I'd like you to start on a six-wheeled pipe inspection crawler: a tethered carriage with a pan-and-rotate camera, for sewers of 150 to 600 mm. The buyers are drain contractors who run it from their own vans and pay for every repair, so the camera and the wheels have to come off in the yard with ordinary tools. We expect to build about 200 a year. It's a premium tool: reliability comes before price, but I don't want money spent where the customer gets nothing for it.

It runs on our existing surface unit and 200 m tether: 72 V DC on 1.5 mm² conductors, a data pair, a video pair, and an eight-pin connector whose socket has an M20 x 1.5 thread. It may draw 120 W at most. Crews haul a stuck crawler out by the tether, so allow 2,500 N there, and 250 N on whatever they lower it by. To get past the manhole benching, keep it under 500 mm long and 9 kg. It should do 10 m a minute while dragging 40 N of wet tether, and the driver must be able to steer and see behind. It works under water: IP68, with 0.5 bar across the seals. From 150 to 300 mm pipe the camera should sit within 15 mm of the pipe's middle; setting that at the manhole is fine. In bigger pipes it may look from lower down. It should pan at least 120 degrees each way, go right round in 8 seconds and keep going round. People in the street must be able to find it with a standard 512 Hz locator.

We have our own machining, sheet metal, welding, printing and assembly, and the usual suppliers for castings, plastic and rubber mouldings, gears, springs, circuit boards, grinding and surface treatment.

# The design

**Fitting a 150 mm pipe**

The smallest pipe sets the cross-section. I choose 90 mm tyres on axles 102 mm apart; 100 mm tyres would leave only 2 mm between wheels. The hull is 69 mm wide, 85 mm over its side covers, and the wheel screws make it 135 mm.

In a 150 mm pipe the tyres touch on their rounded shoulders, which puts the pipe's centre 52.6 mm above their lowest line. The heads of the wheel screws, 67.6 mm out and 45 mm up, then reach to 69 mm from that centre, so 6 mm remains to the wall. In a 300 mm pipe the centre is at 141 mm. I therefore let the camera axis travel from about 62 to 142 mm.

**Two motors in a narrow hull**

Steering needs a separate drive for each side. A suitable 25 W gearmotor is 22 mm across and 78 mm long, so it can't lie across a 69 mm hull. Lengthwise, two fit side by side in a hold 48 mm wide; 26 mm motors would need 52. Behind the rear axle they would make the crawler more than 500 mm long, so they lie ahead of it and drive it through bevel gears.

All six wheels are driven, because at a pipe joint any of them may be off the ground. I consider a chain, but it needs a tensioner behind a sealed cover. Five equal spur gears a side, module 1 with 51 teeth, span the 204 mm wheelbase without one, and the idler between each two wheels makes all three turn the same way. They are hobbed and hardened 42CrMo4.

Dragging 40 N takes 20 N x 0.045 m = 0.9 N m a side. The motor gives 1.5 N m, times 30/12 at the bevels is 3.75; after losses I count on 3.4 N m, or 76 N at the tyres of each side. At 45 rpm that is 0.21 m/s.

The 10 mm axles are 316 stainless. Each runs in a 6800 bearing in the hull and a 6900 in the cover, behind a double-lip seal on a chromed track. A bracket holds both ends of each bevel pinion, so the gearhead's shaft supplies torque and carries no tooth force.

**Raising the camera and keeping it level**

A single swinging arm would tip the camera by the whole lift angle. I use a parallelogram: a bent stainless channel above, an aluminium link below, both 117 mm between pivots. At 43.5 degrees it rises 117 x sin 43.5 = 80.5 mm.

A motor would let the driver change height in the pipe, but it adds a sealed drive that must be maintained, and the brief accepts setting at the manhole. So the lift is moved by hand and locked by two M5 screws. They clamp a slider in the channel, and two struts tie the slider to the hull. At 4 N m each screw gives about 4,000 N; two screws, two friction faces and a coefficient of 0.15 hold 2,400 N. Folded, the struts have a lever of only 9.3 mm on the arm, which leaves 2,400 x 9.3 / 117 = 190 N at the camera. The camera and its block weigh about 13 N.

The short lever also magnifies play: four pivots x 0.03 mm x 117/9.3 makes 1.5 mm at the camera. Those pivots therefore get reamed holes and close pins, and the rear pin is hardened and runs in bronze. Two acetal rollers on the slider's dowel keep it from jamming while it is slack.

**A camera that keeps turning**

Endless rotation needs a slip ring. An eight-way capsule reaches into a hollow spindle, which runs in two 6803 bearings 23 mm apart. The small motor travels with the fork and its pinion walks round a fixed 76-tooth gear: 0.1 N m x 76/15 = 0.51 N m. I count on 0.45; the large rotary seal should drag about 0.17, which is still to be measured. At 60 degrees a second a turn takes 6 s.

A second motor of the same type pans the head through 50/15, for about 0.3 N m. The head weighs some 180 g and sits nearly on its axis, so most of that goes into O-ring drag. A pin in the pan gear stops it at 135 degrees each way.

**Power, water and pull**

The tether is about 6.8 ohm hot, with contacts. At 120 W it carries about 2 A and drops 14 V, leaving 58 V. A bought converter that accepts 36 to 75 V makes 24 V from that, and gives its heat to the hull's floor. The drive board passes its heat through a pad and an aluminium carrier to the motor bracket.

Hull and camera are separate sealed volumes, each filled with dry air to 0.5 bar and each with a pressure sensor, so a leak shows before a run. On the lid that pressure makes about 350 N, or 44 N for each of the eight M3 screws round the hold.

The 512 Hz transmitter sits in the open well under the arm, where no closed metal wall screens it. The rear wall holds only the tether socket and a small rear camera. The slack 5 mm camera lead leaves the hull through a gland into the well and enters the camera block through another.

**Making and repairing it**

At 200 a year I mill the hull, covers, lid and camera block from 6061. A casting would need tooling and still need every bearing seat and seal face machined; stainless would weigh nearly three times as much. Milling asks for round pocket corners: 6.5 mm in the 52.5 mm deep hold. Flat lift pieces are laser-cut from stainless and round ones turned. Only tyres and bumpers need moulds.

A gland, the lower link and its clevis go in first, then the power board and tether lead, because the motors cover them. Axles, gears and side covers follow, then the upper boards, lid, lift and camera. In the yard, a wheel comes off with one M5 screw. The camera comes off by slackening the coupling ring's set screws and unscrewing the ring by hand. Behind it is a keyed plug, so it can't go back turned.

**What the brief gets**

- Pipe sizes: met with the lowering loop folded back. The camera is 9 mm above centre at 150 mm and 1.5 mm above at 300, within the 15 allowed even with the play. In a 600 mm pipe it looks from about 150 mm below centre.
- Length: met, 436 mm against 500, or about 440 with the head panned. Mass: about 8 kg estimated, to be weighed.
- Speed: met by the gearing, 12.7 m a minute against 10, or 11 in a 150 mm pipe, where the tyres run on their shoulders.
- Tether drag: the motors can pull 150 N, but 40 N on 78 N of weight needs a grip of 0.51. To be tested; on grease it may slip. Each crawler therefore comes with a second set of six wheels for greasy pipes, from the same tyre mould but with grit in the tread; the model below shows the plain set. The same test has to show which grit reaches 0.51, or more under water, where buoyancy still has to be worked out, and the set adds to the price.
- Steering: to be tested. The wheelbase is about twice the width between the tyres' contact bands, so it scrubs in turns. If it turns too little, tread or wheelbase must change.
- Pan: met, 135 degrees each way against 120. Rotation: 6 s a turn by the gearing, to be confirmed with the real seal drag.
- Rear view and 512 Hz locating: fitted; range through the ground to be tested.
- Surface unit: thread and pin count fit; the pin-out and the data and video signals have to be checked against it.
- 120 W: not shown. I estimate 118 W at the crawler at peak; it has to be measured, and the drives' current limit set to suit. The surface unit then gives about 146 W, so the client must say which end counts.
- 2,500 N on the tether: to be proof-pulled. The M20 thread in the 7 mm rear wall sees about 12 MPa in shear, and the socket is bought for that load. The wall itself, bending across the 48 mm hold, sees about 90 of 6061-T6's 240 MPa.
- 250 N on the lowering loop: 125 N on each 5 mm pin is 3 MPa in double shear. The complete loop is to be proof-loaded.
- IP68 and 0.5 bar: to be tested under water.
- Yard repairs: met for wheels and camera, with hexagon keys down to 0.9 mm. The gear trains need a side cover off, with eleven screws.
- Price: not costed; that needs machining times and quotes.

Two weak spots remain. If both drives stay stalled for minutes, their bridges may get near 150 °C and shut down; I have only estimated that. Their heat has to be worked out, and the controller given a time limit for stalls. And with the head panned about 65 degrees, the edge of its dome stands nearly 4 mm beyond the bumpers that protect the window when it looks ahead. The bumpers must grow by 4 mm, outside the camera's view.

design.py (build123d, millimetres) builds the pieces and their assembly, and ends with product, the parts list, where each made piece names the folder of its shop programs. Its other words: bodies: what moves as one, the first standing still; joins: how the copies of a body hold; joints: a tree, each at 0 in the pose drawn; stops: copies that meet at the end of a range; loops: pins that close a linkage; couples: gears, screws, belts and cables; rolls: how it runs on the floor; cables: drawn only; order: each copy with the way it comes from, and how far; show: about six seconds of the product at work; along: threaded on before the wire is fixed; yearly: how many are made in a year; spec: the ratings, loads, sizes and flows of such a product; drives: what moves each axis; tools: tool points with their payload. Part 1 of 4:

FILE: design.py
"""Six-wheeled pipe inspection crawler with a hand-set lift and a pan-and-rotate camera.

x runs across (+x is the crawler's left), y lengthwise (the camera looks to -y), z up. The front axle is at y = 0.
"""
from math import acos, atan2, cos, degrees, hypot, pi, radians, sin, sqrt, tan
from typing import NamedTuple

from build123d import *


ADD, CUT, KEEP = Mode.ADD, Mode.SUBTRACT, Mode.INTERSECT
LEFT, RIGHT = 1, -1
SIDES = (LEFT, RIGHT)
UP, DOWN, FORE, AFT = (0, 0, 1), (0, 0, -1), (0, -1, 0), (0, 1, 0)
COARSE = {1.6: 0.35, 2: 0.4, 2.5: 0.45, 3: 0.5, 4: 0.7, 5: 0.8, 6: 1, 8: 1.25}
CLEAR = {1.6: 1.8, 2: 2.4, 2.5: 2.9, 3: 3.4, 4: 4.5, 5: 5.5}
SUNK_HEAD = {1.6: 3.2, 2: 4.5, 2.5: 5.6, 3: 6.7, 4: 9}
LEAD_IN, TIGHT, SHAFT_FLAT = 0.3, 0.02, 0.5  # chamfer at fits, undersize of a press fit's hole, depth of the flat on a motor's shaft
BUSH_GRIP, RING_FIT, END_FLOAT = 0.03, 0.01, 0.1  # oversize of a pressed bush, grip or play at a bearing's ring, end play beside a bearing
BRONZE_PLAY, POLYMER_PLAY = BUSH_GRIP + 0.04, BUSH_GRIP + 0.07  # of a bush before it is pressed in and closes by its grip
THICK_CORD, THIN_CORD = 1.5, 1
THICK_GROOVE, THIN_GROOVE = (2, 1.15), (1.5, 0.8)  # O-ring grooves, width and depth


class Holes(NamedTuple):
    """Like holes, each from its mouth in "at" along "way". Kinds: drill, flat, ream, bore, tap."""
    name: str
    at: list
    way: tuple
    d: float
    depth: float
    kind: str = "drill"
    through: bool = False
    counterbore: tuple = ()
    sink: float = 0
    fine: float = 0
    lead: float = LEAD_IN

    @property
    def pitch(self):
        return self.fine or COARSE[self.d]

    @property
    def pilot(self):
        """Diameter and depth of the drill that goes first."""
        if self.kind == "tap":
            return round(self.d - self.pitch, 2), self.depth + 1.5 * self.pitch + 0.15
        if self.kind == "ream":
            return round(self.d - 0.2, 1), self.depth + 0.6
        return self.d, self.depth


def clearance(name, at, way, m, depth, counterbore=(), sunk=False):
    return Holes(name, at, way, CLEAR[m], depth, through=True, counterbore=counterbore, sink=SUNK_HEAD[m] if sunk else 0)


def polar(r, angle):
    return r * cos(radians(angle)), r * sin(radians(angle))


def clock(r, angle, z):
    """A point round the camera's axis; the angle counts from the top towards +x."""
    return r * sin(radians(angle)), r * cos(radians(angle)), z


def mirrored(half):
    """A whole outline from its +u half."""
    return [*half, *[(-p[0], *p[1:]) for p in reversed(half)]]


def oblong(u0, u1, v0, v1, r=0):
    return [(u0, v0, r), (u1, v0, r), (u1, v1, r), (u0, v1, r)]


def hexagon(across):
    return [polar(across / sqrt(3), 30 + 60 * k) for k in range(6)]


# ---------------------------------------------------------------- running gear
TYRE_R = 45
AXLE_Z = TYRE_R
AXLE_PITCH = 102
AXLE_Y = (0, AXLE_PITCH, 2 * AXLE_PITCH)
IDLER_Y = (AXLE_PITCH / 2, 1.5 * AXLE_PITCH)
TYRE_X, WHEEL_W = 44.5, 18
HUB_R, HUB_SEAT, HUB_FLOOR, HUB_RECESS_R = 28, 5.5, 16, 11.25
WHEEL_HEX, GEAR_HEX, HEX_PLAY = 8, 11, 0.1  # across flats
LUGS = 29
TYRE_PROFILE = [(HUB_R, 0), (TYRE_R - 1, 0), (TYRE_R, 1), (TYRE_R, 6.5), (39.5, 14.5, 14), (32.5, 17.8), (HUB_R, 17.8)]
TREAD_FLOOR = [(42, -1), (42, 5.5), (37.5, 12.8, 12), (33, 15.5), (33, 20), (50, 20), (50, -1)]
INNER_GROOVE = [(46, -2.9), (46, 2.9), (43, 2.5), (37.8, 0.25), (37.8, -0.25), (43, -2.5)]
OUTER_GROOVE = [(42.8, -0.25), (42.8, 0.25), (37, 1.5), (31, 1.5), (31, -1.5), (37, -1.5)]
HUB_PROFILE = [(3.9, HUB_SEAT), (22, HUB_SEAT), (23, HUB_SEAT - 1), (23, 0), (HUB_R, 0), (HUB_R, WHEEL_W), (19.5, WHEEL_W), (14.5, 20.6, 4),
               (HUB_RECESS_R + 0.5, 20.6), (HUB_RECESS_R, 20.1), (HUB_RECESS_R, HUB_FLOOR), (3.9, HUB_FLOOR)]
RETAINER_R, RETAINER_SEAT, RETAINER_SCALLOP, LOCK_WASHER_T = 10.8, 1.5, (17.5, 10), 0.6
RETAINER_PROFILE = [(2.75, 0), (RETAINER_R, 0), (RETAINER_R, 3.2), (7, 6.5), (5.5, 6.5), (5.5, RETAINER_SEAT), (2.75, RETAINER_SEAT)]

GEAR_MODULE, GEAR_TEETH, GEAR_PLAY = 1, 51, 0.08  # side gear trains
INNER_BEARING_X, GEAR_X, OUTER_BEARING_X, SEAL_X = 22.7, 27.7, 34.7, 41.7
GEAR_HUB, GEAR_W = 0.5, 5.5
GEAR_R = GEAR_MODULE * (GEAR_TEETH + 2) / 2
GEAR_PROFILE = [(5.4, 0), (7.5, 0), (8, GEAR_HUB), (GEAR_R, GEAR_HUB), (GEAR_R, GEAR_HUB + GEAR_W), (5.4, GEAR_HUB + GEAR_W)]
GEAR_BORE, IDLER_BORE = [(*corner, 0.55) for corner in hexagon(GEAR_HEX)], 9
IDLER_PROFILE = [(IDLER_BORE / 2, 0), (GEAR_R, 0), (GEAR_R, GEAR_W), (IDLER_BORE / 2 + LEAD_IN, GEAR_W), (IDLER_BORE / 2, GEAR_W - LEAD_IN)]
COLLAR_X, AXLE_END = GEAR_X + GEAR_HUB + GEAR_W, TYRE_X + HUB_FLOOR - 0.3
BEVEL_TEETH, BEVEL_FACE, MOTOR_X = (12, 30), 5, 11.5
BEVEL_WEB_X, BEVEL_BACK_X, CLIP_R, SNAP_W = 16.3, 21.3, 3.2, 0.9  # the wheel stands between a shoulder and a circlip
JOURNAL_R = (10 + RING_FIT) / 2  # ground to k6 for the 6800 and 6900 bearings; their outer rings slide in H7 seats
TRACK_R, TRACK_X = 9.93 / 2, 41  # the seal's track is 9.97 with its chrome, so the 6900 passes over it freely
AXLE_OUTER = [(6.25, GEAR_X), (6.25, COLLAR_X), (6.75, COLLAR_X), (6.75, OUTER_BEARING_X), (JOURNAL_R, OUTER_BEARING_X), (JOURNAL_R, TRACK_X), (TRACK_R, TRACK_X + LEAD_IN),
              (TRACK_R, TYRE_X + HUB_SEAT - 0.6), (4.8, TYRE_X + HUB_SEAT), (4.5, TYRE_X + HUB_SEAT), (4.5, AXLE_END - 0.4), (4.1, AXLE_END), (0, AXLE_END)]
AXLE_PROFILE = [(0, INNER_BEARING_X + 0.2), (4.6, INNER_BEARING_X + 0.2), (JOURNAL_R, INNER_BEARING_X + 0.8), (JOURNAL_R, GEAR_X), *AXLE_OUTER]
DRIVE_AXLE_PROFILE = [(0, 14.2), (3.2, 14.2), (3.5, 14.5), (3.5, BEVEL_WEB_X - SNAP_W), (CLIP_R, BEVEL_WEB_X - SNAP_W), (CLIP_R, BEVEL_WEB_X), (4.5, BEVEL_WEB_X),
                      (4.5, BEVEL_BACK_X), (4.8, BEVEL_BACK_X), (JOURNAL_R, BEVEL_BACK_X + 0.5), (JOURNAL_R, GEAR_X), *AXLE_OUTER]
AXLE_HOLES = [Holes("wheel screw", [(0, 0, AXLE_END)], DOWN, 5, 9.5, "tap")]

# ---------------------------------------------------------------- hull, covers and lid
HULL_X, NOSE_Y, TAIL_Y, HULL_H = 34.5, -32, 241, 61
KEEL_Z, DECK_Z = AXLE_Z - HULL_H / 2, AXLE_Z + HULL_H / 2
BAY_X, MOUTH_X, WELL_X, WELL_END, WELL_Z, CORNER = 21.5, 20.7, 17, 97.5, 21.5, 6.5
WELL = mirrored([(MOUTH_X, NOSE_Y - 5), (MOUTH_X, 12, CORNER), (WELL_X, 17.5, 3), (WELL_X, WELL_END, CORNER)])
WELL_HEAD, WELL_HEAD_Z = oblong(-WELL_X, WELL_X, WELL_END - 15, WELL_END, 3.2), 57.5  # tighter corners leave flat seats for gland and sonde
HOLD_X, HOLD_Y, HOLD_Z = 24, (101.5, 234), 23  # the dry hold
HOLD = mirrored([(HOLD_X, HOLD_Y[0], CORNER), (HOLD_X, 188.5, CORNER), (BAY_X, 192.5, 3), (BAY_X, 215.5, 3), (HOLD_X, 219.5, CORNER), (HOLD_X, HOLD_Y[1], CORNER)])
SEAL_LAND = 1.9  # from a wall to the middle of its O-ring
LID_SEAL = oblong(-HOLD_X - SEAL_LAND, HOLD_X + SEAL_LAND, HOLD_Y[0] - SEAL_LAND, HOLD_Y[1] + SEAL_LAND, CORNER + SEAL_LAND)
CHIN_R, CHIN_DEPTH = 130, 3.4  # the hollow bevel under the nose
TRAIN_X, TRAIN_R, TRAIN_SEAL_R, CUSP_Z = GEAR_X + 0.1, 26.9, 28.65, 23.5  # gear pocket
CUSP_Y = [AXLE_PITCH * (k / 2 + 0.25) for k in range(5)]
STRUT_FOOT = (23.5, 70.5)
COVER_T, COVER_EDGE, BOSS_R, BOSS_X = 8, 2, 14, 49
COVER_X = HULL_X + COVER_T
COVER_SCREWS = [(-27, AXLE_Z + 21), (-27, AXLE_Z - 21), (CUSP_Y[0], AXLE_Z - CUSP_Z), *[(y, AXLE_Z + s * CUSP_Z) for y in CUSP_Y[1:] for s in (1, -1)]]
COVER_OUTLINE = [(NOSE_Y, KEEL_Z + 2), (NOSE_Y + 2, KEEL_Z), (TAIL_Y - 2, KEEL_Z), (TAIL_Y, KEEL_Z + 2), (TAIL_Y, DECK_Z - 2), (TAIL_Y - 2, DECK_Z), (NOSE_Y + 2, DECK_Z), (NOSE_Y, DECK_Z - 2)]
LID_Z, LID_FRONT, LID_EDGE, LID_TRAY = 84.6, 26, 2, (20.3, 83.5)
LID_SCREWS = [*[(s * 30, 235.4 - 50.7 * k) for s in SIDES for k in range(4)], *[(s * 23.5, 36) for s in SIDES]]
LID_OUTLINE = mirrored([(HULL_X - 3, LID_FRONT), (HULL_X, LID_FRONT + 3), (HULL_X, TAIL_Y - 1.5), (HULL_X - 1.5, TAIL_Y)])
ARM_X, ARM_T, LUG_X = 23, 2.5, 20.2
HUMP_Y, HUMP_Z, HUMP_EDGE, LEDGE_X, LEDGE_Z = (113.5, 127.5, 137, 146), 97.5, 5, 24.5, 78.5
LID_GAP = mirrored([(WELL_X, LID_FRONT - 5), (WELL_X, 54, 2), (LEDGE_X, 61, 4.2), (LEDGE_X, WELL_END - 1.5, 4.2)])
LID_LEDGE = mirrored([(LEDGE_X, 80), (LEDGE_X, HUMP_Y[1], 2.1), (LUG_X, HUMP_Y[1], 2.1), (LUG_X, HUMP_Y[0])])
LID_POCKET, LID_POCKET_Z = mirrored([(18.5, 115, 4.2), (18.5, 170, 4.2), (8.3, 170), (8.3, 188), (20, 188, 4.2), (20, 228, 4.2)]), 80  # room for the wires over the plugs
PLUG_AT, PLUG_R, PLUG_SLOT = (14.4, 180), 5.25, (1.2, 1.2)
PORT_R, PORT_DEPTH, PORT_LEAD, PORT_LEAD_ANGLE = 4.3, 1.9, 0.8, 20  # the plug's O-ring seals in a plain bore over the thread, behind a lead-in to ISO 3601-2
PORT_MOUTH = [(0, 0), (PORT_R + PORT_LEAD * tan(radians(PORT_LEAD_ANGLE)), 0), (PORT_R, -PORT_LEAD), (0, -PORT_LEAD)]
PLUG_GROOVE_R, PLUG_COLLAR_R, PLUG_COLLAR_L = 3.5, PORT_R - 0.1, 0.5  # the collar keeps the ring below the lead-in, squeezed by a fifth
PLUG_PROFILE = [(0, -4.5), (3.2, -4.5), (4, -3.7), (4, -PORT_DEPTH), (PLUG_GROOVE_R, -PORT_DEPTH), (PLUG_GROOVE_R, -PLUG_COLLAR_L), (PLUG_COLLAR_R, -PLUG_COLLAR_L), (PLUG_COLLAR_R, 0),
                (PLUG_R, 0), (PLUG_R, 1.8), (PLUG_R - 0.7, 2.5), (0, 2.5)]
CHEEK_X, CHEEK_EDGE = (BAY_X, 34), 2.5
CHEEK_PROFILE = [(NOSE_Y, 24), (-37.5, 24), (-40.5, 27), (-40.5, 65, 40), (-30.5, 92), (-17, 97.3, 24), (-7.3, 94.3), (-7.3, DECK_Z), (NOSE_Y, DECK_Z)]
CHEEK_SCREW_X, CHEEK_SCREW_Z, CHEEK_SEAT = 28, (31.3, 72.5), 3
TETHER_Z, REAR_EYE_Z, REAR_EYE_L, GLAND_AT = 40, 64, 14, (7.3, WELL_END, 66)
SONDE_AT = (-GLAND_AT[0], WELL_END, 67)  # in the well, under the arm: nothing can strike it, and no closed wall screens its coil
SONDE_D, SONDE_L, SONDE_FLANGE, SONDE_STUD = 12, 30, 4, 9.5

MOTOR_D, MOTOR_L, MOTOR_FACE, MOTOR_PCD, MOTOR_SCREW_ANGLES = 22, 78, 182.5, 19, (90, 210, 330)
PILOT_D, PILOT_L, PINION_HUB_D, PINION_BEARING_W = 14, 1.5, 8, 4  # the gearhead's pilot holds the pinion's MR148 bearing in its bore
NOSE_D, NOSE_BUSH_D = 3, 4.5
BRACKET_X, BRACKET_T, BRACKET_TOP, FOOT_X, FOOT_T, FOOT_END = 22.5, PILOT_L + PINION_BEARING_W, 61, 14.8, 5.5, 219
BRACKET_BACK, FOOT_TOP = MOTOR_FACE + BRACKET_T, HOLD_Z + FOOT_T
BRACKET_WALL = mirrored([(FOOT_X, HOLD_Z), (FOOT_X, 34.5, 3.2), (BRACKET_X, 34.5), (BRACKET_X, BRACKET_TOP)])
POST_X, POST_Y, POST_TOP = 6.5, (194.5, 198.5), AXLE_Z + 4.5
BRACKET_SCREWS, BRACKET_DOWELS = [(s * 7, y) for s in SIDES for y in (203, 214)], [(0, 201.5), (0, 215.5)]
CARRIER_SCREWS = [(s * 6, MOTOR_FACE + BRACKET_T / 2) for s in SIDES]
CARRIER_X, CARRIER_Y, CARRIER_T, STUD_H, CARRIER_STEP = 21, (110, 221), 3, 1.5, 167.5
BRIDGE_PAD, RELIEF_DEPTH, SHELF_T, MOTOR_GAP = (32, 32, 1.5), 1.2, 2.5, 0.3  # the drive board gives its heat through this pad to the carrier's shelf
RELIEF_X, RELIEF_Y = 14, (117, 159)  # the board lies on four corner lands, where it has no copper
CARRIER_CHANNEL = oblong(-RELIEF_X, RELIEF_X, CARRIER_Y[0] - 10, CARRIER_STEP, 6.1)
SHELF_Z, CARRIER_TOP = AXLE_Z + MOTOR_D / 2 + MOTOR_GAP, BRACKET_TOP + CARRIER_T
RELIEF_Z = SHELF_Z + SHELF_T
BOARD_T, CONTROL_BOARD_Z, DRIVE_BOARD_Z = 1.6, CARRIER_TOP + STUD_H, RELIEF_Z + RELIEF_DEPTH  # the drive board lies lower, for its tall plugs
CARRIER_PROFILE = [(CARRIER_Y[0], SHELF_Z), (CARRIER_STEP + CARRIER_T, SHELF_Z), (CARRIER_STEP + CARRIER_T, BRACKET_TOP), (CARRIER_Y[1], BRACKET_TOP), (CARRIER_Y[1], CARRIER_TOP),
                   (CARRIER_STEP, CARRIER_TOP), (CARRIER_STEP, DRIVE_BOARD_Z), (CARRIER_Y[0], DRIVE_BOARD_Z)]
MATED = {"PH": 8.6, "GH": 7.3, "SH": 6.3}  # heights of upright JST sockets with their plugs in
DRIVE_BOARD, CONTROL_BOARD = (42, 56), (42, 52)
DRIVE_BOARD_Y, CONTROL_BOARD_Y = CARRIER_Y[0] + DRIVE_BOARD[1] / 2, CARRIER_Y[1] - CONTROL_BOARD[1] / 2
DRIVE_PLUGS = {"supply": (0, -22.5), "left motor": (15.5, -8.5), "right motor": (-15.5, -8.5), "camera lead": (16.5, 13), "link": (0, 23.5)}
CONTROL_PLUGS = {"link": (0, -21.5), "tether": (-7, 21.5), "rear camera": (6, 21.5), "sonde": (16.5, 13)}
POWER_BOARD, POWER_BOARD_Y, POWER_SPACER_L = (42, 74), 144, 6  # it lies under the motors, and the converter hangs beneath it
POWER_BOARD_Z, POWER_BOARD_HOLES = HOLD_Z + POWER_SPACER_L, [(u * 17.5, v * 17) for u in (1, -1) for v in (1, -1)]
POWER_SCREWS = [(x, y + POWER_BOARD_Y) for x, y in POWER_BOARD_HOLES]
POWER_PLUGS = {"tether": (-15.2, 27), "supply": (0, -28)}  # flat Pico-Lock sockets
BRICK, BRICK_Y, BRICK_PIN_L, HEAT_PAD_T = (22.9, 58.4, 10), 149, 3.7, 1
BRICK_PINS = [*[(7.62 * k, 25.4, 1) for k in (-1, 0, 1)], *[(3.81 * k, -25.4, 1.5 if abs(k) == 2 else 1) for k in (2, 1, 0, -1, -2)]]  # x, y and diameter of pins 1 to 8 of a DOSA eighth brick
BRICK_HOLES = [(x, y + BRICK_Y - POWER_BOARD_Y, d + 0.3) for x, y, d in BRICK_PINS]
BRICK_BED = oblong(-13.5, 13.5, BRICK_Y - 31.5, BRICK_Y + 31.5, 6.1)  # the converter's baseplate gives its heat to the keel
BRICK_FLOOR = POWER_BOARD_Z - BRICK[2] - 0.8 * HEAT_PAD_T


def board_holes(size):
    return [(u * (size[0] / 2 - 3.5), v * (size[1] / 2 - 3.5)) for u in (1, -1) for v in (1, -1)]


DRIVE_SCREWS, CONTROL_SCREWS = ([(x, y + at) for x, y in board_holes(size)] for size, at in ((DRIVE_BOARD, DRIVE_BOARD_Y), (CONTROL_BOARD, CONTROL_BOARD_Y)))

# ---------------------------------------------------------------- lift and lowering loop
ARM_L, LIFT = 117, 43.5
ARM_REAR = (120, 88.2)
ARM_FRONT = (ARM_REAR[0] - ARM_L, ARM_REAR[1])
LINK_FRONT = (-28, 31.5)
LINK_REAR = (LINK_FRONT[0] + ARM_L, LINK_FRONT[1])
ARM_TOP, ARM_WEB = 101, (1.5, 110.5)
ARM_BEND_Z = ARM_TOP - 2 * ARM_T
ARM_FLANGE = [(ARM_WEB[0], ARM_BEND_Z), (-4.7, 93.5, 7), (-4.7, 80, 7.5), (17, 81.5, 6), (25.5, 89.5, 4), (57, 88.7, 4), (63, 81.3, 4), (106, 80.5, 10), (124.8, 83.3, 4.4),
              (124.8, 92.3, 4), (113.5, 93.5, 2), (ARM_WEB[1], ARM_BEND_Z)]
SLOT_X, SLOT_W, SLOT_Y, CLAMP_Y = 10.2, 5.6, (50.5, 90), 89
CLAMP_PLATE, CLAMP_T, CLAMP_BORE = oblong(-17, 17, 78, 98, 2), 1.5, 5.2
STRUT_HEAD = (106.5, 94)  # as much lever as 80 mm of rise allows
SLIDER_X, SLIDER_Y, SLIDER_Z, SLIDER_RELIEF, SLIDER_PIN_D = 14, (82, 112.5), (86, ARM_TOP - ARM_T), 0.5, 5
SLIDER_PROFILE = [(SLIDER_Y[0], SLIDER_Z[0], 2), (SLIDER_Y[1], SLIDER_Z[0], 2), (SLIDER_Y[1], SLIDER_Z[1] - SLIDER_RELIEF, 2), (CLAMP_Y + 9, SLIDER_Z[1] - SLIDER_RELIEF),
                  (CLAMP_Y + 7, SLIDER_Z[1]), (SLIDER_Y[0], SLIDER_Z[1], 2)]
ROLLER_X, ROLLER_R, ROLLER_W = 16.9, 4.4, 3  # on the struts' dowel, between the arm's web and a rail: the slack slider can't cock
ROLLER_PROFILE = [(SLIDER_PIN_D / 2 + 0.05, 0), (ROLLER_R, 0), (ROLLER_R, ROLLER_W, 1.6), (SLIDER_PIN_D / 2 + 0.05, ROLLER_W)]
RAIL, RAIL_Z = oblong(ROLLER_X, ARM_X - ARM_T, 72, 109), STRUT_HEAD[1] - ROLLER_R - 0.2 - ARM_T
STRUT_X, STRUT_T, STRUT_EYE_R, PIVOT_PLAY = 14.2, 2.5, 4.3, 0.03  # folded, the camera moves 12.6 times the play of the four pivots that bear the struts' thrust
STRUT_PROFILE = [(17.5, 64.5, 5.9), (28, 64.5, 5.9), (STRUT_HEAD[0] + STRUT_EYE_R, 87, 5.4), (STRUT_HEAD[0] + STRUT_EYE_R, STRUT_HEAD[1] + STRUT_EYE_R, STRUT_EYE_R), (21.5, 96.5, 9)]
PIN_D, ARM_PIN_D, LINK_BUSH_D, ARM_BUSH_D, PIVOT_BUSH_D, BUSH_L, ARM_BUSH_L = 6, 5, 8, 6, 7, 6, 10
ARM_PIN_L, PIVOT_PIN_L = 2 * (ARM_X - ARM_T), 2 * ARM_X + END_FLOAT  # the rear pin bears the struts' thrust: it is hardened, and runs in bronze and through both flanges
ARM_PIN_R, STRUT_PIN_R = (ARM_PIN_D - PIVOT_PLAY) / 2, (PIN_D - PIVOT_PLAY) / 2
ARM_PIN_PROFILE, PIVOT_PIN_PROFILE = ([(0, 0), (2.28, 0), (ARM_PIN_R, 0.3), (ARM_PIN_R, end - 0.3), (2.28, end), (0, end)] for end in (ARM_PIN_L, PIVOT_PIN_L))
STRUT_PIN_PROFILE = [(0, STRUT_X - 1.6), (4.1, STRUT_X - 1.6), (4.5, STRUT_X - 1.2), (4.5, STRUT_X - 0.1), (STRUT_PIN_R, STRUT_X - 0.1), (STRUT_PIN_R, HULL_X - 1), (2.7, HULL_X - 0.2),
                     (1.98, HULL_X - 0.2), (1.98, HULL_X + 4.1), (1.7, HULL_X + 4.4), (0, HULL_X + 4.4)]
LINK_X, LINK_R = 7, 5.5
CLEVIS_X, CLEVIS_T, CLEVIS_SCREWS = 15, 3, [(s * 11, 71) for s in SIDES]
LINK_PROFILE = oblong(LINK_FRONT[0] - LINK_R, LINK_REAR[0] + LINK_R, LINK_REAR[1] - LINK_R, LINK_REAR[1] + LINK_R, LINK_R - 0.01)
STOP_D, STOP_LEVER, STOP_RIM, CLEVIS_Y = 8, 19, 6.3, (66, 95)
STOP_AT = tuple(pivot + along + across for pivot, along, across in zip(LINK_REAR, polar(STOP_LEVER, 180 - LIFT), polar(LINK_R + STOP_D / 2, 90 - LIFT)))
CLEVIS_PROFILE = [(CLEVIS_Y[0], WELL_Z), (CLEVIS_Y[1], WELL_Z), (CLEVIS_Y[1], 36, 10), (STOP_AT[0] + 5, STOP_AT[1] + STOP_RIM, 6), (STOP_AT[0] - STOP_RIM, STOP_AT[1] + STOP_RIM, 6),
                  (STOP_AT[0] - STOP_RIM, WELL_Z + CLEVIS_T), (CLEVIS_Y[0], WELL_Z + CLEVIS_T)]

CAMERA_Z, BLOCK_FACE, BLOCK_BACK, BLOCK_TOP = 62, -36, -6, 101
BROW_Y, BROW_RUN, BROW_DROP, BROW_R = -31.3, 2, 4.5, 5  # the slope at the block's top edge runs round its front corners
FOOT_Y, FOOT_Z, FOOT_SEAT = (-36.5, -21.5), (24, 39), -32.3
HEEL_R = 6  # the block's heel swings past the struts near the top of the lift
BLOCK_PROFILE = [(FOOT_Y[1], WELL_Z), (BLOCK_BACK, WELL_Z, HEEL_R), (BLOCK_BACK, ARM_FRONT[1] - 7.5), (ARM_FRONT[0] + 7.5, ARM_FRONT[1] - 7.5, 7.4), (ARM_FRONT[0] + 7.5, ARM_FRONT[1] + 7.5, 7.4),
                 (-1.5, ARM_FRONT[1] + 7.5), (-1.5, BLOCK_TOP), (BROW_Y, BLOCK_TOP), (BROW_Y - BROW_RUN, BLOCK_TOP - BROW_DROP), (BROW_Y - BROW_RUN, 83.7, 6.5), (BLOCK_FACE, 80.7),
                 (BLOCK_FACE, FOOT_Z[1]), (FOOT_Y[1], FOOT_Z[1])]
BROW_CORNER = [(BROW_R, BLOCK_TOP), (BROW_R + 2 * BROW_RUN, BLOCK_TOP - 2 * BROW_DROP), (BROW_R + 2 * BROW_RUN, BLOCK_TOP)]
BLOCK_EDGE = 1.2
FOOT_PROFILE = [(FOOT_Y[0], FOOT_Z[0], 7.49), (FOOT_Y[1], FOOT_Z[0]), (FOOT_Y[1], FOOT_Z[1]), (FOOT_Y[0], FOOT_Z[1], 7.49)]
FOOT_SLOT_Y = LINK_FRONT[0] - LINK_R - 0.3
FOOT_SCREWS = [(s * 13.7, 29.5) for s in SIDES]
CAP_Y, CAP_SIZE, CAP_T, CAP_EDGE = -16.75, (38, 28.5), 4, 0.8
CAP_SCREWS = [(s * 13.2, CAP_Y + s * 8.5) for s in SIDES]
SHAFT_Y, SHAFT_D, CAP_SEAL_R = -18, 18, 10.75  # wiring shaft in the block
SOCKET_SCREWS = [clock(12, a, 0)[:2] for a in (60, 180, 300)]
KEY_R, KEY_SUNK, KEY_PROUD = 10.6, 5, 7  # in coupling, the spigot enters first, then the key pin, and only then the thread

LOOP_AT, LOOP_T, LOOP_TOP, ROPE_D = (66.7, 90.5), 3, 195, 5
LOOP_X = HULL_X + LOOP_T / 2
LOOP_RANGE = (-17, 86.5)
EAR_R, TERMINAL_H, ROPE_LAY, LOOP_BOW = 4.3, 31, 36, 7
EARS = FRONT_EAR, REAR_EAR = STRUT_FOOT, (CUSP_Y[1], AXLE_Z + CUSP_Z)
LOOP_BRACKET_PROFILE = [*[(FRONT_EAR[0] + s * EAR_R, FRONT_EAR[1] - EAR_R, EAR_R - 0.01) for s in (-1, 1)], (FRONT_EAR[0] + EAR_R, DECK_Z + 0.1), (REAR_EAR[0] - EAR_R, DECK_Z + 0.1),
                        *[(REAR_EAR[0] + s * EAR_R, REAR_EAR[1] - EAR_R, EAR_R - 0.01) for s in (-1, 1)], (REAR_EAR[0] + EAR_R, DECK_Z + 0.1), (72.5, 86.5, 6),
                        (71, 96, 5), (36, 93.5, 34), (FRONT_EAR[0] - EAR_R, 76, 3)]

# ---------------------------------------------------------------- camera: z counts forward from the block's face, y is up
SOCKET_T, COUPLING_R, SPIGOT_R, SOCKET_TAIL_R = 8, 17, 8, 9.5
RECEPTACLE_R, RECEPTACLE_Z, INSERT_R, INSERT_L = 6, -6, 5.5, 7  # each connector insert stands on a shoulder
KEYWAY_D, KEYWAY_L = 2, 1.5  # a lug on each insert clocks its contacts to the key pin
SOCKET_PROFILE = [(5, -7), (SOCKET_TAIL_R - 0.4, -7), (SOCKET_TAIL_R - 0.02, -6.2), (SOCKET_TAIL_R - 0.02, -4.5), (8.7, -4.5), (8.7, -3), (SOCKET_TAIL_R - 0.02, -3), (SOCKET_TAIL_R - 0.02, 0),
                  (COUPLING_R - 1, 0), (COUPLING_R, 1), (COUPLING_R, SOCKET_T - 1), (COUPLING_R - 1, SOCKET_T), (SPIGOT_R + 0.3, SOCKET_T), (SPIGOT_R, SOCKET_T - 0.8), (SPIGOT_R, -END_FLOAT),
                  (RECEPTACLE_R, -END_FLOAT), (RECEPTACLE_R, RECEPTACLE_Z), (5, RECEPTACLE_Z)]
BASE_Z, NECK_R, NECK_FLANGE_R, NECK_FLANGE_Z, LOCK_Z = 27, 14, 23.1, 22, 13.5
COLLAR_R, COLLAR_Z, RING_THREAD = (13.4, 15.5), (9.5, 10.7), (2.5, 7.7)  # the ring's shoulder draws the neck home by a snap ring
RING_PROFILE = [(COUPLING_R + 0.3, 1), (19, 1), (19.9, 2.2), (27.2, 25.6), (27.2, BASE_Z - 0.3), (NECK_FLANGE_R + 0.2, BASE_Z - 0.3), (NECK_FLANGE_R + 0.2, NECK_FLANGE_Z - 0.6),
                (NECK_R + 0.05, NECK_FLANGE_Z - 0.6), (NECK_R + 0.05, COLLAR_Z[1]), (COUPLING_R + 0.2, COLLAR_Z[1]), (COUPLING_R + 0.2, RING_THREAD[1]), (COUPLING_R, RING_THREAD[1]),
                (COUPLING_R, RING_THREAD[0]), (COUPLING_R + 0.3, RING_THREAD[0] - 0.3)]
GRUB_ANGLE, GRUB_Z = 300, 23.5
SCALLOPS, SCALLOP_R, SCALLOP_AXIS, SCALLOP_Z = [a for a in range(30, 360, 30) if a != 180], 6, 26.4, 14
BEARING_Z, BEARING_W, RACE_R = (29.5, 52.5), 5, 11.8  # 6803 bearings, pressed into the base; the spindle slides in
SEAT_R, SPINDLE_R, BEARING_END = (26 - RING_FIT) / 2, (17 - RING_FIT) / 2, BEARING_Z[1] + BEARING_W
SLIP_RING_Z, SLIP_RING_D, SLIP_FLANGE_T, ROTOR_D, ROTOR_Z = (21, 24, 35), 12.5, 1, 5, (28, 42.5)  # back, flange and front; it reaches into the spindle
CHAMBER_Z, GROMMET_Z = INSERT_L + 1.5, 38  # between plug and slip ring, 30 mm of lead lie in one turn: they are soldered outside, and the plug is turned in
SLIP_RING_SCREWS = [(s * 8.6, 0) for s in SIDES]
VALVE_AT, VALVE_D, VALVE_L = clock(KEY_R, 135, 0)[:2], 4, 9  # the camera is filled with dry air before it is coupled
NECK_PROFILE = [(INSERT_R, 0), (7.6, 0), (7.97, 0.7), (7.97, 1.7), (7.2, 1.7), (7.2, 3.2), (7.97, 3.2), (7.97, 4.6), (7.2, 4.6), (7.2, 6.1), (7.97, 6.1), (7.97, SOCKET_T),
                (NECK_R - LEAD_IN, SOCKET_T), (NECK_R, SOCKET_T + LEAD_IN), (NECK_R, COLLAR_Z[0]), (COLLAR_R[0], COLLAR_Z[0]), (COLLAR_R[0], COLLAR_Z[1] + 0.1), (NECK_R, COLLAR_Z[1] + 0.1),
                (NECK_R, NECK_FLANGE_Z), (NECK_FLANGE_R, NECK_FLANGE_Z), (NECK_FLANGE_R, BASE_Z), (SEAT_R - 0.02, BASE_Z), (SEAT_R - 0.02, BEARING_Z[0] - 0.4), (SEAT_R - 0.3, BEARING_Z[0] - END_FLOAT),
                (RACE_R, BEARING_Z[0] - END_FLOAT), (RACE_R, SLIP_RING_Z[1]), (SLIP_RING_D / 2, SLIP_RING_Z[1]), (SLIP_RING_D / 2, CHAMBER_Z), (4.5, CHAMBER_Z),
                (4.5, INSERT_L), (INSERT_R, INSERT_L)]
NECK_SEAL_R, NECK_SCREWS = 16.25, [clock(20, a, 0)[:2] for a in (0, 120, 240)]
FINE_MODULE, FINE_PLAY, PINION_TEETH, ROTATE_TEETH, WHEEL_TEETH, PAN_IDLER_TEETH = 0.5, 0.03, 15, 76, 50, 52
FINE_GEARS = {"pinion": (PINION_TEETH, 3.8, 3.04), "rotate": (ROTATE_TEETH, 3.6, 31), "idler": (PAN_IDLER_TEETH, 3.4, 4), "pan": (WHEEL_TEETH, 2.8, 6.9)}  # teeth, width, bore
IDLER_HUB = (4, 1.4)
BASE_R, BASE_STEP, BASE_FRONT, BASE_SEAL_Z, HUB_END, BASE_HUB_R = 25, (23.4, 28.5), 37.3, 35.2, 59, 15.3  # the barrel's lip stops on the step
ROTATE_GEAR_Z, GEAR_SEAT_R, RIM_FIT_R = 38, FINE_GEARS["rotate"][2] / 2 + TIGHT, BASE_R - 0.015  # the gear stands still, and the motor goes round with the fork
BASE_PROFILE = [(SEAT_R + 0.3, BASE_Z), (BASE_STEP[0], BASE_Z), BASE_STEP, (BASE_R - 0.3, BASE_STEP[1]), (RIM_FIT_R, BASE_STEP[1] + 0.6), (RIM_FIT_R, BASE_SEAL_Z - 1), (23.75, BASE_SEAL_Z - 1),
                (23.75, BASE_SEAL_Z + 1), (RIM_FIT_R, BASE_SEAL_Z + 1), (RIM_FIT_R, BASE_FRONT), (17, BASE_FRONT), (17, ROTATE_GEAR_Z), (GEAR_SEAT_R, ROTATE_GEAR_Z), (GEAR_SEAT_R, ROTATE_GEAR_Z + 4),
                (BASE_HUB_R, ROTATE_GEAR_Z + 4.8), (BASE_HUB_R, HUB_END), (RACE_R, HUB_END), (RACE_R, BEARING_END), (SEAT_R, BEARING_END), (SEAT_R, BASE_Z + 0.3)]
SPACER_PROFILE = oblong(RACE_R, SEAT_R - 0.04, 0, BEARING_Z[1] - BEARING_Z[0] - BEARING_W)
SMALL_MOTOR, SMALL_MOTOR_STAGES, SMALL_SHAFT, PINION_Z = (12, 10), (12, 15, 6), 6.2, 2.4  # lengths of gearhead with clutch, motor and encoder
SMALL_MOTOR_L, ROTATE_MOTOR_Y = sum(SMALL_MOTOR_STAGES), -FINE_MODULE * (PINION_TEETH + ROTATE_TEETH) / 2
PLATE_Z, PLATE_T, PLATE_GAP, PLATE_OUTLINE = 42, 2, 6.5, oblong(-13.5, 13.5, -28, -17.4, 2)
PLATE_SCREWS, PLATE_DOWELS, PLATE_DOWEL_D, ROTATE_MOTOR_Z = [(s * 10, -24.5) for s in SIDES], [(s * 10, -19.9) for s in SIDES], 2.5, PLATE_Z + PLATE_T
MOTOR_NOTCH, LEAD_NOTCH = oblong(-PLATE_GAP, PLATE_GAP, -35, -17.2, 2.1), oblong(19, 35, -14.5, -7, 2.1)  # in the spindle's flange
MOTOR_POCKET, MOTOR_POCKET_Z = oblong(-9, 9, -28.3, -17.3, 3.2), ROTATE_MOTOR_Z + SMALL_MOTOR_L + 0.3  # in the fork, with room for the encoder's lead
CAMERA_BOARD_R, CAMERA_BOARD_GAP, BOARD_SPACER_L = (16.8, 31), oblong(-35, 14.3, -35, -7), 3  # the board looks rearward, so its x is the camera's -x
CAMERA_BOARD_SCREWS = [clock(20.5, a, 0)[:2] for a in (-88, 5, 117)]
CAMERA_PLUGS = {"lead": (26.8, -89), "head": (26.8, -60), "rotate motor": (20.6, -61), "pan motor": (26.8, -34)}  # radius and angle
BARREL_R, FORK_R, FORK_SEAL_R, FORK_BACK, FORK_SHOULDER = 36.6, 35.3, 32, 66.5, 74.5
BARREL_END, LIP_R, LIP_Z = FORK_SHOULDER - 0.3, 33.4, (70.6, 73)  # the rotary seal snaps into a closed groove, and the camera's air presses its heel on the front wall
SLEEVE_R, SLEEVE_L = (31.45, 31.7), 6  # a hardened sleeve on the fork is the seal's track
LIP_PROFILE = [(LIP_R - u, LIP_Z[1] - v) for u, v in ((0.05, 0), (1.5, 0), (1.82, 2), (1.5, 2), (1.2, 0.7), (0.4, 0.7), (0.2, 2), (-0.12, 2))]
BARREL_PROFILE = [(BASE_STEP[0] + 0.1, BASE_Z), (27.6, BASE_Z), (BARREL_R, 43), (BARREL_R, 65), (FORK_R, BARREL_END), (FORK_SEAL_R + LEAD_IN, BARREL_END), (FORK_SEAL_R, BARREL_END - LEAD_IN),
                  (FORK_SEAL_R, LIP_Z[1]), (LIP_R, LIP_Z[1]), (LIP_R, LIP_Z[0]), (FORK_SEAL_R, LIP_Z[0]), (FORK_SEAL_R, BASE_FRONT + 2), (FORK_SEAL_R - 2, BASE_FRONT),
                  (BASE_R + 0.4, BASE_FRONT), (BASE_R, BASE_FRONT - 1), (BASE_R, BASE_STEP[1]), (BASE_STEP[0] + 0.1, BASE_STEP[1])]
FLUTES, FLUTE_FLOOR, FLUTE_W, FLUTE_R = [17 + 22.5 * k for k in range(16)], 35.7, 5, 3  # flat floors that run out on both cones; round flanks
BARREL_SCREWS, BARREL_SCREW_Z, BARREL_SEAT_R = range(30, 360, 60), 31.5, 28.2
FLANGE_R, FLANGE_Z, RIM_R, RIM_GAP, PILOT_Z = 29, (59.5, 62.5), 24, 15, FORK_BACK + 0.8  # spindle
SPINDLE_END, SPINDLE_BORE, SNAP_R, SPINDLE_SHOULDER_R = 27.6, 11, 8.1, 9.8  # the slip ring's plug passes the bore
SPINDLE_MOUTH_R, SPINDLE_MOUTH_Z = SLIP_RING_D / 2 + 0.5, SLIP_RING_Z[2] + 1  # round the slip ring's body
SPINDLE_PROFILE = [(SPINDLE_MOUTH_R + LEAD_IN, SPINDLE_END), (SPINDLE_R - LEAD_IN, SPINDLE_END), (SPINDLE_R, SPINDLE_END + 0.5), (SPINDLE_R, BEARING_Z[0] - SNAP_W), (SNAP_R, BEARING_Z[0] - SNAP_W),
                   (SNAP_R, BEARING_Z[0]), (SPINDLE_R, BEARING_Z[0]), (SPINDLE_R, BEARING_END), (SPINDLE_SHOULDER_R, BEARING_END), (SPINDLE_SHOULDER_R, FLANGE_Z[0]), (FLANGE_R - 0.02, FLANGE_Z[0]),
                   (FLANGE_R - 0.02, PILOT_Z - 0.3), (FLANGE_R - 0.3, PILOT_Z), (RIM_R, PILOT_Z), (RIM_R, FLANGE_Z[1]), (SPINDLE_BORE / 2 + 1, FLANGE_Z[1]), (SPINDLE_BORE / 2, FLANGE_Z[1] - 1),
                   (SPINDLE_BORE / 2, SPINDLE_MOUTH_Z + 1.5), (SPINDLE_MOUTH_R, SPINDLE_MOUTH_Z), (SPINDLE_MOUTH_R, SPINDLE_END + LEAD_IN)]
SPINDLE_SCREWS = [clock(26.5, a, 0)[:2] for a in (42, 138, 222, 318)]
PAN_Z, FORK_TIP, THROAT_X, THROAT_Z, FORK_FLAT, SCOOP_R, SCOOP_FILLET = 108, 128.5, 19.2, 100, 29, 34, 5.1
FORK_PROFILE = [(0, PILOT_Z), (FLANGE_R, PILOT_Z), (FLANGE_R, FORK_BACK), (SLEEVE_R[0] - 0.5, FORK_BACK), (SLEEVE_R[0] + TIGHT, FORK_BACK + 1.5), (SLEEVE_R[0] + TIGHT, FORK_SHOULDER),
                (FORK_R, FORK_SHOULDER), (FORK_R, 123, 10), (30.8, FORK_TIP), (0, FORK_TIP)]
TIP_Y, RECESS_R, RECESS_Z, RIM_BEVEL_Y = 17.3, 20.3, 96.8, 31.3
TIP_BEVEL = [(TIP_Y, FORK_TIP), (24, 121.5), (30.5, 101), (FORK_R, 101), (FORK_R, FORK_TIP)]
ARM_WALL, POCKET_R, GEAR_SLOT_X = 22.6, 13.5, (20.6, 25.8)

PAN_IDLER_Z = PAN_Z - FINE_MODULE * (WHEEL_TEETH + PAN_IDLER_TEETH) / 2
PAN_MOTOR_X, PAN_MOTOR_Z = -19, FLANGE_Z[1] + SMALL_MOTOR[1] / 2
PAN_MOTOR_Y = sqrt((FINE_MODULE * (PINION_TEETH + PAN_IDLER_TEETH) / 2) ** 2 - (PAN_IDLER_Z - PAN_MOTOR_Z) ** 2)
GEAR_SLOT, GEAR_SLOT_END = oblong(-GEAR_SLOT_X[1], -GEAR_SLOT_X[0], -15.4, 15.4, 2.59), PAN_Z - 11.8
PAN_MOTOR_BED = oblong(PAN_MOTOR_X, PAN_MOTOR_X + SMALL_MOTOR_L + 0.1, PAN_MOTOR_Y - 6.05, PAN_MOTOR_Y + 6.05)
PAD_T, PAD_Z = 0.5, FLANGE_Z[1] + SMALL_MOTOR[1]  # rubber that presses the pan motor onto the spindle's flange
PAN_MOTOR_FLOOR = PAD_Z + 0.8 * PAD_T
SHAFT_WAY, SHAFT_WAY_Z = oblong(-23, PAN_MOTOR_X + 1, PAN_MOTOR_Y - 2.3, PAN_MOTOR_Y + 2.3), PAN_MOTOR_Z + 2.3
PAN_WIRE_AT = (23.8, -5)
PAN_TRACK_R, PAN_SEAL_R, PAN_SEAL_X = 4.85, 6.1, (19.9, 21.9)  # these O-rings stand in the fork, and rub on the steel trunnions with 0.25 of squeeze
PAN_RANGE, STOP_PIN_R, STOP_PIN_D, STOP_PIN_L, STOP_GROOVE = 135, 8.2, 3, 6, (3.4, 0.1)  # a pin in the pan gear ends its travel in a groove of the cover
MAGNET_AT, MAGNET_SIZE = polar(10.1, -28), (6, 2.5)  # forward of the pan axis and below it; it gives the head's home switch 75 G, of which it needs 20
DISC_R, DISC_SCREW_R, DISC_SEAT, DISC_FACET = 19.3, 16.7, 1.8, ((16, 0.6), (7, 4))
DISC_FIT_R, DISC_FLOOR = POCKET_R - 0.015, 0.3
DISC_PROFILE = [(0, DISC_FLOOR + 0.8), (4.2, DISC_FLOOR + 0.8), (4.2, DISC_FLOOR), (5 - RING_FIT / 2, DISC_FLOOR), (5 - RING_FIT / 2, -2.9), (5.3, -3.2), (POCKET_R - 0.3, -3.2), (DISC_FIT_R, -2.7),
                (DISC_FIT_R, -2.2), (12.7, -2.2), (12.7, -0.7), (DISC_FIT_R, -0.7), (DISC_FIT_R, 0), (DISC_R, 0), (DISC_R, 0.8), (12.5, 4), (0, 4)]
HEAD_X, TRUNNION_FOOT, TRUNNION_SEAT, PAN_GEAR_X = 18.7, 10.5, 17.7, ARM_WALL + 0.2
TRUNNION_D, TRUNNION_GRIP, TRUNNION_SEAL_X = 8, 0.03, (14.9, 16.4)  # both are pressed into one reamed bore, and make a rigid axle with the head
PILOT_W = 8.8  # across the flats that key a trunnion to the head
PILOT_SLOT = oblong(-PILOT_W / 2, PILOT_W / 2, -5.2, 5.2, 2.1)
PAN_HEX, PAN_BEARING_X, OUTLET_X = 7, FORK_FLAT + DISC_FLOOR - 3, 24.4
TRUNNION_R, TRUNNION_SHOULDER, TRUNNION_END = (TRUNNION_D + TRUNNION_GRIP) / 2, PAN_BEARING_X - END_FLOAT / 2, FORK_FLAT + DISC_FLOOR
TRUNNION_PROFILE = [(0, TRUNNION_FOOT), (3.7, TRUNNION_FOOT), (TRUNNION_R, TRUNNION_FOOT + 0.6), (TRUNNION_R, TRUNNION_SEAL_X[0]), *[(3.2, x) for x in TRUNNION_SEAL_X], (TRUNNION_R, TRUNNION_SEAL_X[1]),
                    (TRUNNION_R, TRUNNION_SEAT), (4.65, TRUNNION_SEAT), (PAN_TRACK_R, TRUNNION_SEAT + 0.4), (PAN_TRACK_R, PAN_GEAR_X), (3.95, PAN_GEAR_X), (3.95, TRUNNION_SHOULDER - 0.5),
                    (3.45, TRUNNION_SHOULDER), (3 - RING_FIT / 2, TRUNNION_SHOULDER), (3 - RING_FIT / 2, TRUNNION_END - LEAD_IN), (2.7, TRUNNION_END), (0, TRUNNION_END)]
WIRE_TRUNNION_HOLES = [Holes("wire bore", [(0, 0, TRUNNION_FOOT)], UP, 4, 15.2, sink=5.4), Holes("wire outlet", [(0, 4.2, OUTLET_X)], FORE, 3, 3.5, through=True)]
IDLER_AXLE_PROFILE = [(0, -8.2), (1.7, -8.2), (1.98, -7.9), (1.98, -3.3), (2.5, -2.9), (2.5, -1.3), (2.1, -1.3), (2.1, 0), (PLUG_R, 0), (PLUG_R, 1.8), (PLUG_R - 0.7, 2.5), (0, 2.5)]
BUMPER_PLAN = [(THROAT_X + 0.2, -TIP_Y), (25.6, -TIP_Y), (30.5, 0, 55), (25.6, TIP_Y), (THROAT_X + 0.2, TIP_Y)]
BUMPER_RIBS = mirrored([(0.6, 6.3), (2.2, 8.2, 1), (5.9, 7.9, 1), (7.6, 5.5), (10.6, 5.2), (12.2, 6.8, 1), (TIP_Y, 4.6, 2), (TIP_Y + 0.3, 0)])
BUMPER_SECTION = [(THROAT_X, 0), (30, 0), (25.2, 8.5), (THROAT_X + 0.8, 8.5)]
BUMPER_SCREWS, BUMPER_SEAT, BUMPER_SLEEVE = [(22.8, 9.5), (22.8, -9.5)], 2.5, (2.1, 3, 2.2)

# ---------------------------------------------------------------- camera head: z counts forward from the pan axis
HEAD_TILT = 7
HEAD_SPLIT, HEAD_TOP, HEAD_SIDE, HEAD_RIDGE = 11.5, 29.5, 23.5, 6
HEAD_ROWS = [(HEAD_SPLIT, 0), (-4, 0), (-16, 6.5), (-23, 17)]  # place, and how far the roof has come down there
HEAD_ROOM = mirrored([(7, -20.6, 3.2), (14.4, -12.5, 3.2), (14.4, 12.5, 3.2), (7, 20.6, 3.2)])
HEAD_BOSS_Y, HEAD_BOSS_TOP = 7, 8  # a boss at each side of the room seats a trunnion
HEAD_WAIST = mirrored([*HEAD_ROOM[:2], (HEAD_ROOM[1][0], -HEAD_BOSS_Y, 3.2), (TRUNNION_FOOT, -HEAD_BOSS_Y), (TRUNNION_FOOT, HEAD_BOSS_Y), (HEAD_ROOM[2][0], HEAD_BOSS_Y, 3.2), *HEAD_ROOM[2:4]])
HEAD_SEAL = mirrored([(7.7, -22.2, 4.8), (16, -13.1, 4.8), (16, 13.1, 4.8), (7.7, 22.2, 4.8)])
HEAD_FLOOR, HEAD_SCREW_SEAT = -12, 2.7
HEAD_SCREWS = [(u * 14.2, v * 20.8) for u in (1, -1) for v in (1, -1)]
LAMP_BOARD_Z, GLASS_Z, WINDOW_Z, HEAD_FACE, BEZEL_R = 15, 21, 22, 26, 9.5
FRONT_PROFILE = [(6, HEAD_SPLIT), (30.5, HEAD_SPLIT), (24, 22.8, 14), (10, HEAD_FACE), (BEZEL_R, HEAD_FACE), (BEZEL_R, GLASS_Z + 2), (8.05, GLASS_Z + 2), (8.05, GLASS_Z), (7.7, GLASS_Z), (7.7, GLASS_Z - 0.8), (6, GLASS_Z - 0.8)]
BEZEL_PROFILE = [(7, 0), (BEZEL_R - 0.3, 0), (BEZEL_R + 0.03, 0.6), (BEZEL_R + 0.03, 3.5), (BEZEL_R - 0.5, 4), (8.2, 4), (7, 1.2)]
LAMP_R, LAMP_SPREAD, WINDOW_W, WINDOW_BOND, OPTIC_D = 15.5, 39, 9.7, 0.35, 8.1  # the soft potting round a window is thick enough for the acrylic to grow
LAMPS = [clock(LAMP_R, half + a, 0)[:2] for half in (0, 180) for a in (-LAMP_SPREAD, 0, LAMP_SPREAD)]
WINDOW_CROWN = [(9, 0), (22, 0), (22, 1.4), (9, 4.3)]
DIMPLES, DIMPLE_D, DIMPLE_Z = [clock(14, s * 68, 0)[:2] for s in SIDES], 3, 24.2
LAMP_BOARD = mirrored([(6.9, -20.3, 3), (14.1, -12.4, 3), (14.1, 12.4, 3), (6.9, 20.3, 3)])
LAMP_BOARD_SCREWS, LAMP_BOARD_BORE = [(s * 10, 0) for s in SIDES], 12.6
LAMP_PLUGS, HOME_SWITCH_AT = {"head lead": (0, -15), "camera module": (0, 15)}, (-11, -7)
MODULE_BODY, MODULE_BACK, MODULE_EAR_T = (15, 20), -3.5, 1.5


# ---------------------------------------------------------------- holes of each piece
def hull_side_holes(s):
    inward = (-s, 0, 0)
    return [Holes("inner bearing seats", [(s * TRAIN_X, y, AXLE_Z) for y in AXLE_Y], inward, 19, TRAIN_X - INNER_BEARING_X, "bore"),
            Holes("inner ring reliefs", [(s * INNER_BEARING_X, y, AXLE_Z) for y in AXLE_Y[:2]], inward, 15, 0.3, "flat"),
            Holes("bevel hub passage", [(s * INNER_BEARING_X, AXLE_Y[2], AXLE_Z)], inward, 16, INNER_BEARING_X - BAY_X, "flat", True),
            Holes("front idler pin", [(s * TRAIN_X, IDLER_Y[0], AXLE_Z)], inward, PIN_D - TIGHT, TRAIN_X - HOLD_X, "ream"),
            Holes("rear idler pin", [(s * TRAIN_X, IDLER_Y[1], AXLE_Z)], inward, PIN_D - TIGHT, TRAIN_X - HOLD_X, "ream", True),
            Holes("strut pin", [(s * HULL_X, *STRUT_FOOT)], inward, PIN_D, HULL_X - WELL_X, "ream", True),
            Holes("cover screws", [(s * HULL_X, y, z) for y, z in COVER_SCREWS], inward, 4, 7.1, "tap")]


HULL_HOLES = [*hull_side_holes(LEFT), *hull_side_holes(RIGHT),
              Holes("lid screws", [(x, y, DECK_Z) for x, y in LID_SCREWS], DOWN, 3, 6.4, "tap"),
              Holes("motor bracket screws", [(x, y, HOLD_Z) for x, y in BRACKET_SCREWS], DOWN, 3, 5.3, "tap"),
              Holes("motor bracket dowels", [(x, y, HOLD_Z) for x, y in BRACKET_DOWELS], DOWN, 4 - TIGHT, 5, "ream"),
              Holes("clevis screws", [(x, y, KEEL_Z) for x, y in CLEVIS_SCREWS], UP, 4, WELL_Z - KEEL_Z, "tap", True),
              Holes("cheek screws", [(s * CHEEK_SCREW_X, NOSE_Y, z) for s in SIDES for z in CHEEK_SCREW_Z], AFT, 3, 5.8, "tap"),
              Holes("power board screws", [(x, y, HOLD_Z) for x, y in POWER_SCREWS], DOWN, 2.5, 5.1, "tap"),
              Holes("lead gland", [GLAND_AT], AFT, 8, HOLD_Y[0] - WELL_END, "tap", True),
              Holes("tether socket", [(0, TAIL_Y, TETHER_Z)], FORE, 20, TAIL_Y - HOLD_Y[1], "tap", True, fine=1.5),
              Holes("sonde", [SONDE_AT], AFT, 8.1, HOLD_Y[0] - WELL_END, through=True),
              Holes("rear camera", [(0, TAIL_Y, REAR_EYE_Z)], FORE, 12.1, TAIL_Y - HOLD_Y[1], through=True)]


def cover_holes(s):
    out, face = (s, 0, 0), s * HULL_X
    return [Holes("axle passage", [(face, y, AXLE_Z) for y in AXLE_Y], out, 19, BOSS_X - HULL_X, "flat", True),
            Holes("outer bearing seats", [(face, y, AXLE_Z) for y in AXLE_Y], out, 22, OUTER_BEARING_X + 6 + END_FLOAT - HULL_X, "bore"),
            Holes("seal seats", [(s * BOSS_X, y, AXLE_Z) for y in AXLE_Y], (-s, 0, 0), 22, BOSS_X - SEAL_X, "bore"),
            Holes("idler pins", [(face, y, AXLE_Z) for y in IDLER_Y], out, 6.05, 4.2, "ream"),
            Holes("strut pin", [(s * (HULL_X + LOOP_T), *STRUT_FOOT)], out, 4.1, 2, "flat"),
            clearance("cover screws", [(s * COVER_X, y, z) for y, z in COVER_SCREWS], (-s, 0, 0), 4, COVER_T, sunk=True)]


def pivot_holes(name, at, half, d, lead=LEAD_IN):
    """A pin's way through a lug, in one bore of its bushes' size from end to end."""
    return [Holes(name, [(half, *at)], (-1, 0, 0), d, 2 * half, "ream", True, lead=lead)]


def cheek_holes(s):
    return [clearance("cheek screws", [(s * CHEEK_SCREW_X, -40.5, z) for z in CHEEK_SCREW_Z], AFT, 3, 8.5, (6, 8.5 - CHEEK_SEAT))]


LID_HOLES = [clearance("lid screws", [(x, y, LID_Z) for x, y in LID_SCREWS], DOWN, 3, LID_Z - DECK_Z, (6.2, 2.5)),
             Holes("seat of the plug seal", [(*PLUG_AT, LID_TRAY[1])], DOWN, 2 * PORT_R, PORT_DEPTH, "bore", lead=0),
             Holes("fill port", [(*PLUG_AT, LID_TRAY[1] - PORT_DEPTH)], DOWN, 8, LID_TRAY[1] - PORT_DEPTH - DECK_Z, "tap", True, fine=0.75, lead=0),
             *pivot_holes("arm pivot", ARM_REAR, LUG_X, PIVOT_BUSH_D, 0)]
BRACKET_HOLES = [Holes("pinion bearing seats", [(s * MOTOR_X, MOTOR_FACE, AXLE_Z) for s in SIDES], AFT, PILOT_D, BRACKET_T, "bore", True),
                 Holes("nose bush seats", [(s * MOTOR_X, POST_Y[0], AXLE_Z) for s in SIDES], AFT, NOSE_BUSH_D, POST_Y[1] - POST_Y[0], "ream", True, lead=0.2),
                 clearance("motor screws", [(s * MOTOR_X + u, BRACKET_BACK, AXLE_Z + v) for s in SIDES for u, v in (polar(MOTOR_PCD / 2, a) for a in MOTOR_SCREW_ANGLES)], FORE, 2, BRACKET_T, sunk=True),
                 clearance("foot screws", [(x, y, HOLD_Z) for x, y in BRACKET_SCREWS], UP, 3, FOOT_T),
                 Holes("foot dowels", [(x, y, HOLD_Z) for x, y in BRACKET_DOWELS], UP, 4.03, FOOT_T, "ream", True),
                 Holes("carrier screws", [(x, y, BRACKET_TOP) for x, y in CARRIER_SCREWS], DOWN, 3, 5.8, "tap")]
CARRIER_HOLES = [clearance("carrier screws", [(x, y, CARRIER_TOP) for x, y in CARRIER_SCREWS], DOWN, 3, CARRIER_T, sunk=True),
                 Holes("board screws", [(x, y, DRIVE_BOARD_Z) for x, y in DRIVE_SCREWS], DOWN, 2.5, DRIVE_BOARD_Z - SHELF_Z, "tap", True),
                 Holes("board screws", [(x, y, CONTROL_BOARD_Z) for x, y in CONTROL_SCREWS], DOWN, 2.5, CARRIER_T + STUD_H, "tap", True)]
ARM_HOLES = [*[Holes("rear pivot", [(s * ARM_X, *ARM_REAR)], (-s, 0, 0), ARM_PIN_D, ARM_T, "ream", True, lead=0) for s in SIDES],
             *[clearance("front pivot", [(s * ARM_X, *ARM_FRONT)], (-s, 0, 0), 3, ARM_T, sunk=True) for s in SIDES]]
ARM_PIN_HOLES, PIVOT_PIN_HOLES = ([Holes("pivot screw", [(0, 0, z)], way, 3, deep, "tap") for z, way in ((0, UP), (end, DOWN))] for end, deep in ((ARM_PIN_L, 6.5), (PIVOT_PIN_L, 6.8)))
SLIDER_HOLES = [Holes("clamp screws", [(s * SLOT_X, CLAMP_Y, SLIDER_Z[1]) for s in SIDES], DOWN, 5, SLIDER_Z[1] - SLIDER_Z[0], "tap", True),
                Holes("strut dowel", [(SLIDER_X, *STRUT_HEAD)], (-1, 0, 0), SLIDER_PIN_D - TIGHT, 2 * SLIDER_X, "ream", True)]
STRUT_HOLES = [Holes("pivot", [(STRUT_T, *at)], (-1, 0, 0), d, STRUT_T, "ream", True) for at, d in ((STRUT_FOOT, PIN_D), (STRUT_HEAD, SLIDER_PIN_D + PIVOT_PLAY))]
LINK_HOLES = [*pivot_holes("front pivot", LINK_FRONT, LINK_X, LINK_BUSH_D), *pivot_holes("rear pivot", LINK_REAR, LINK_X, LINK_BUSH_D)]
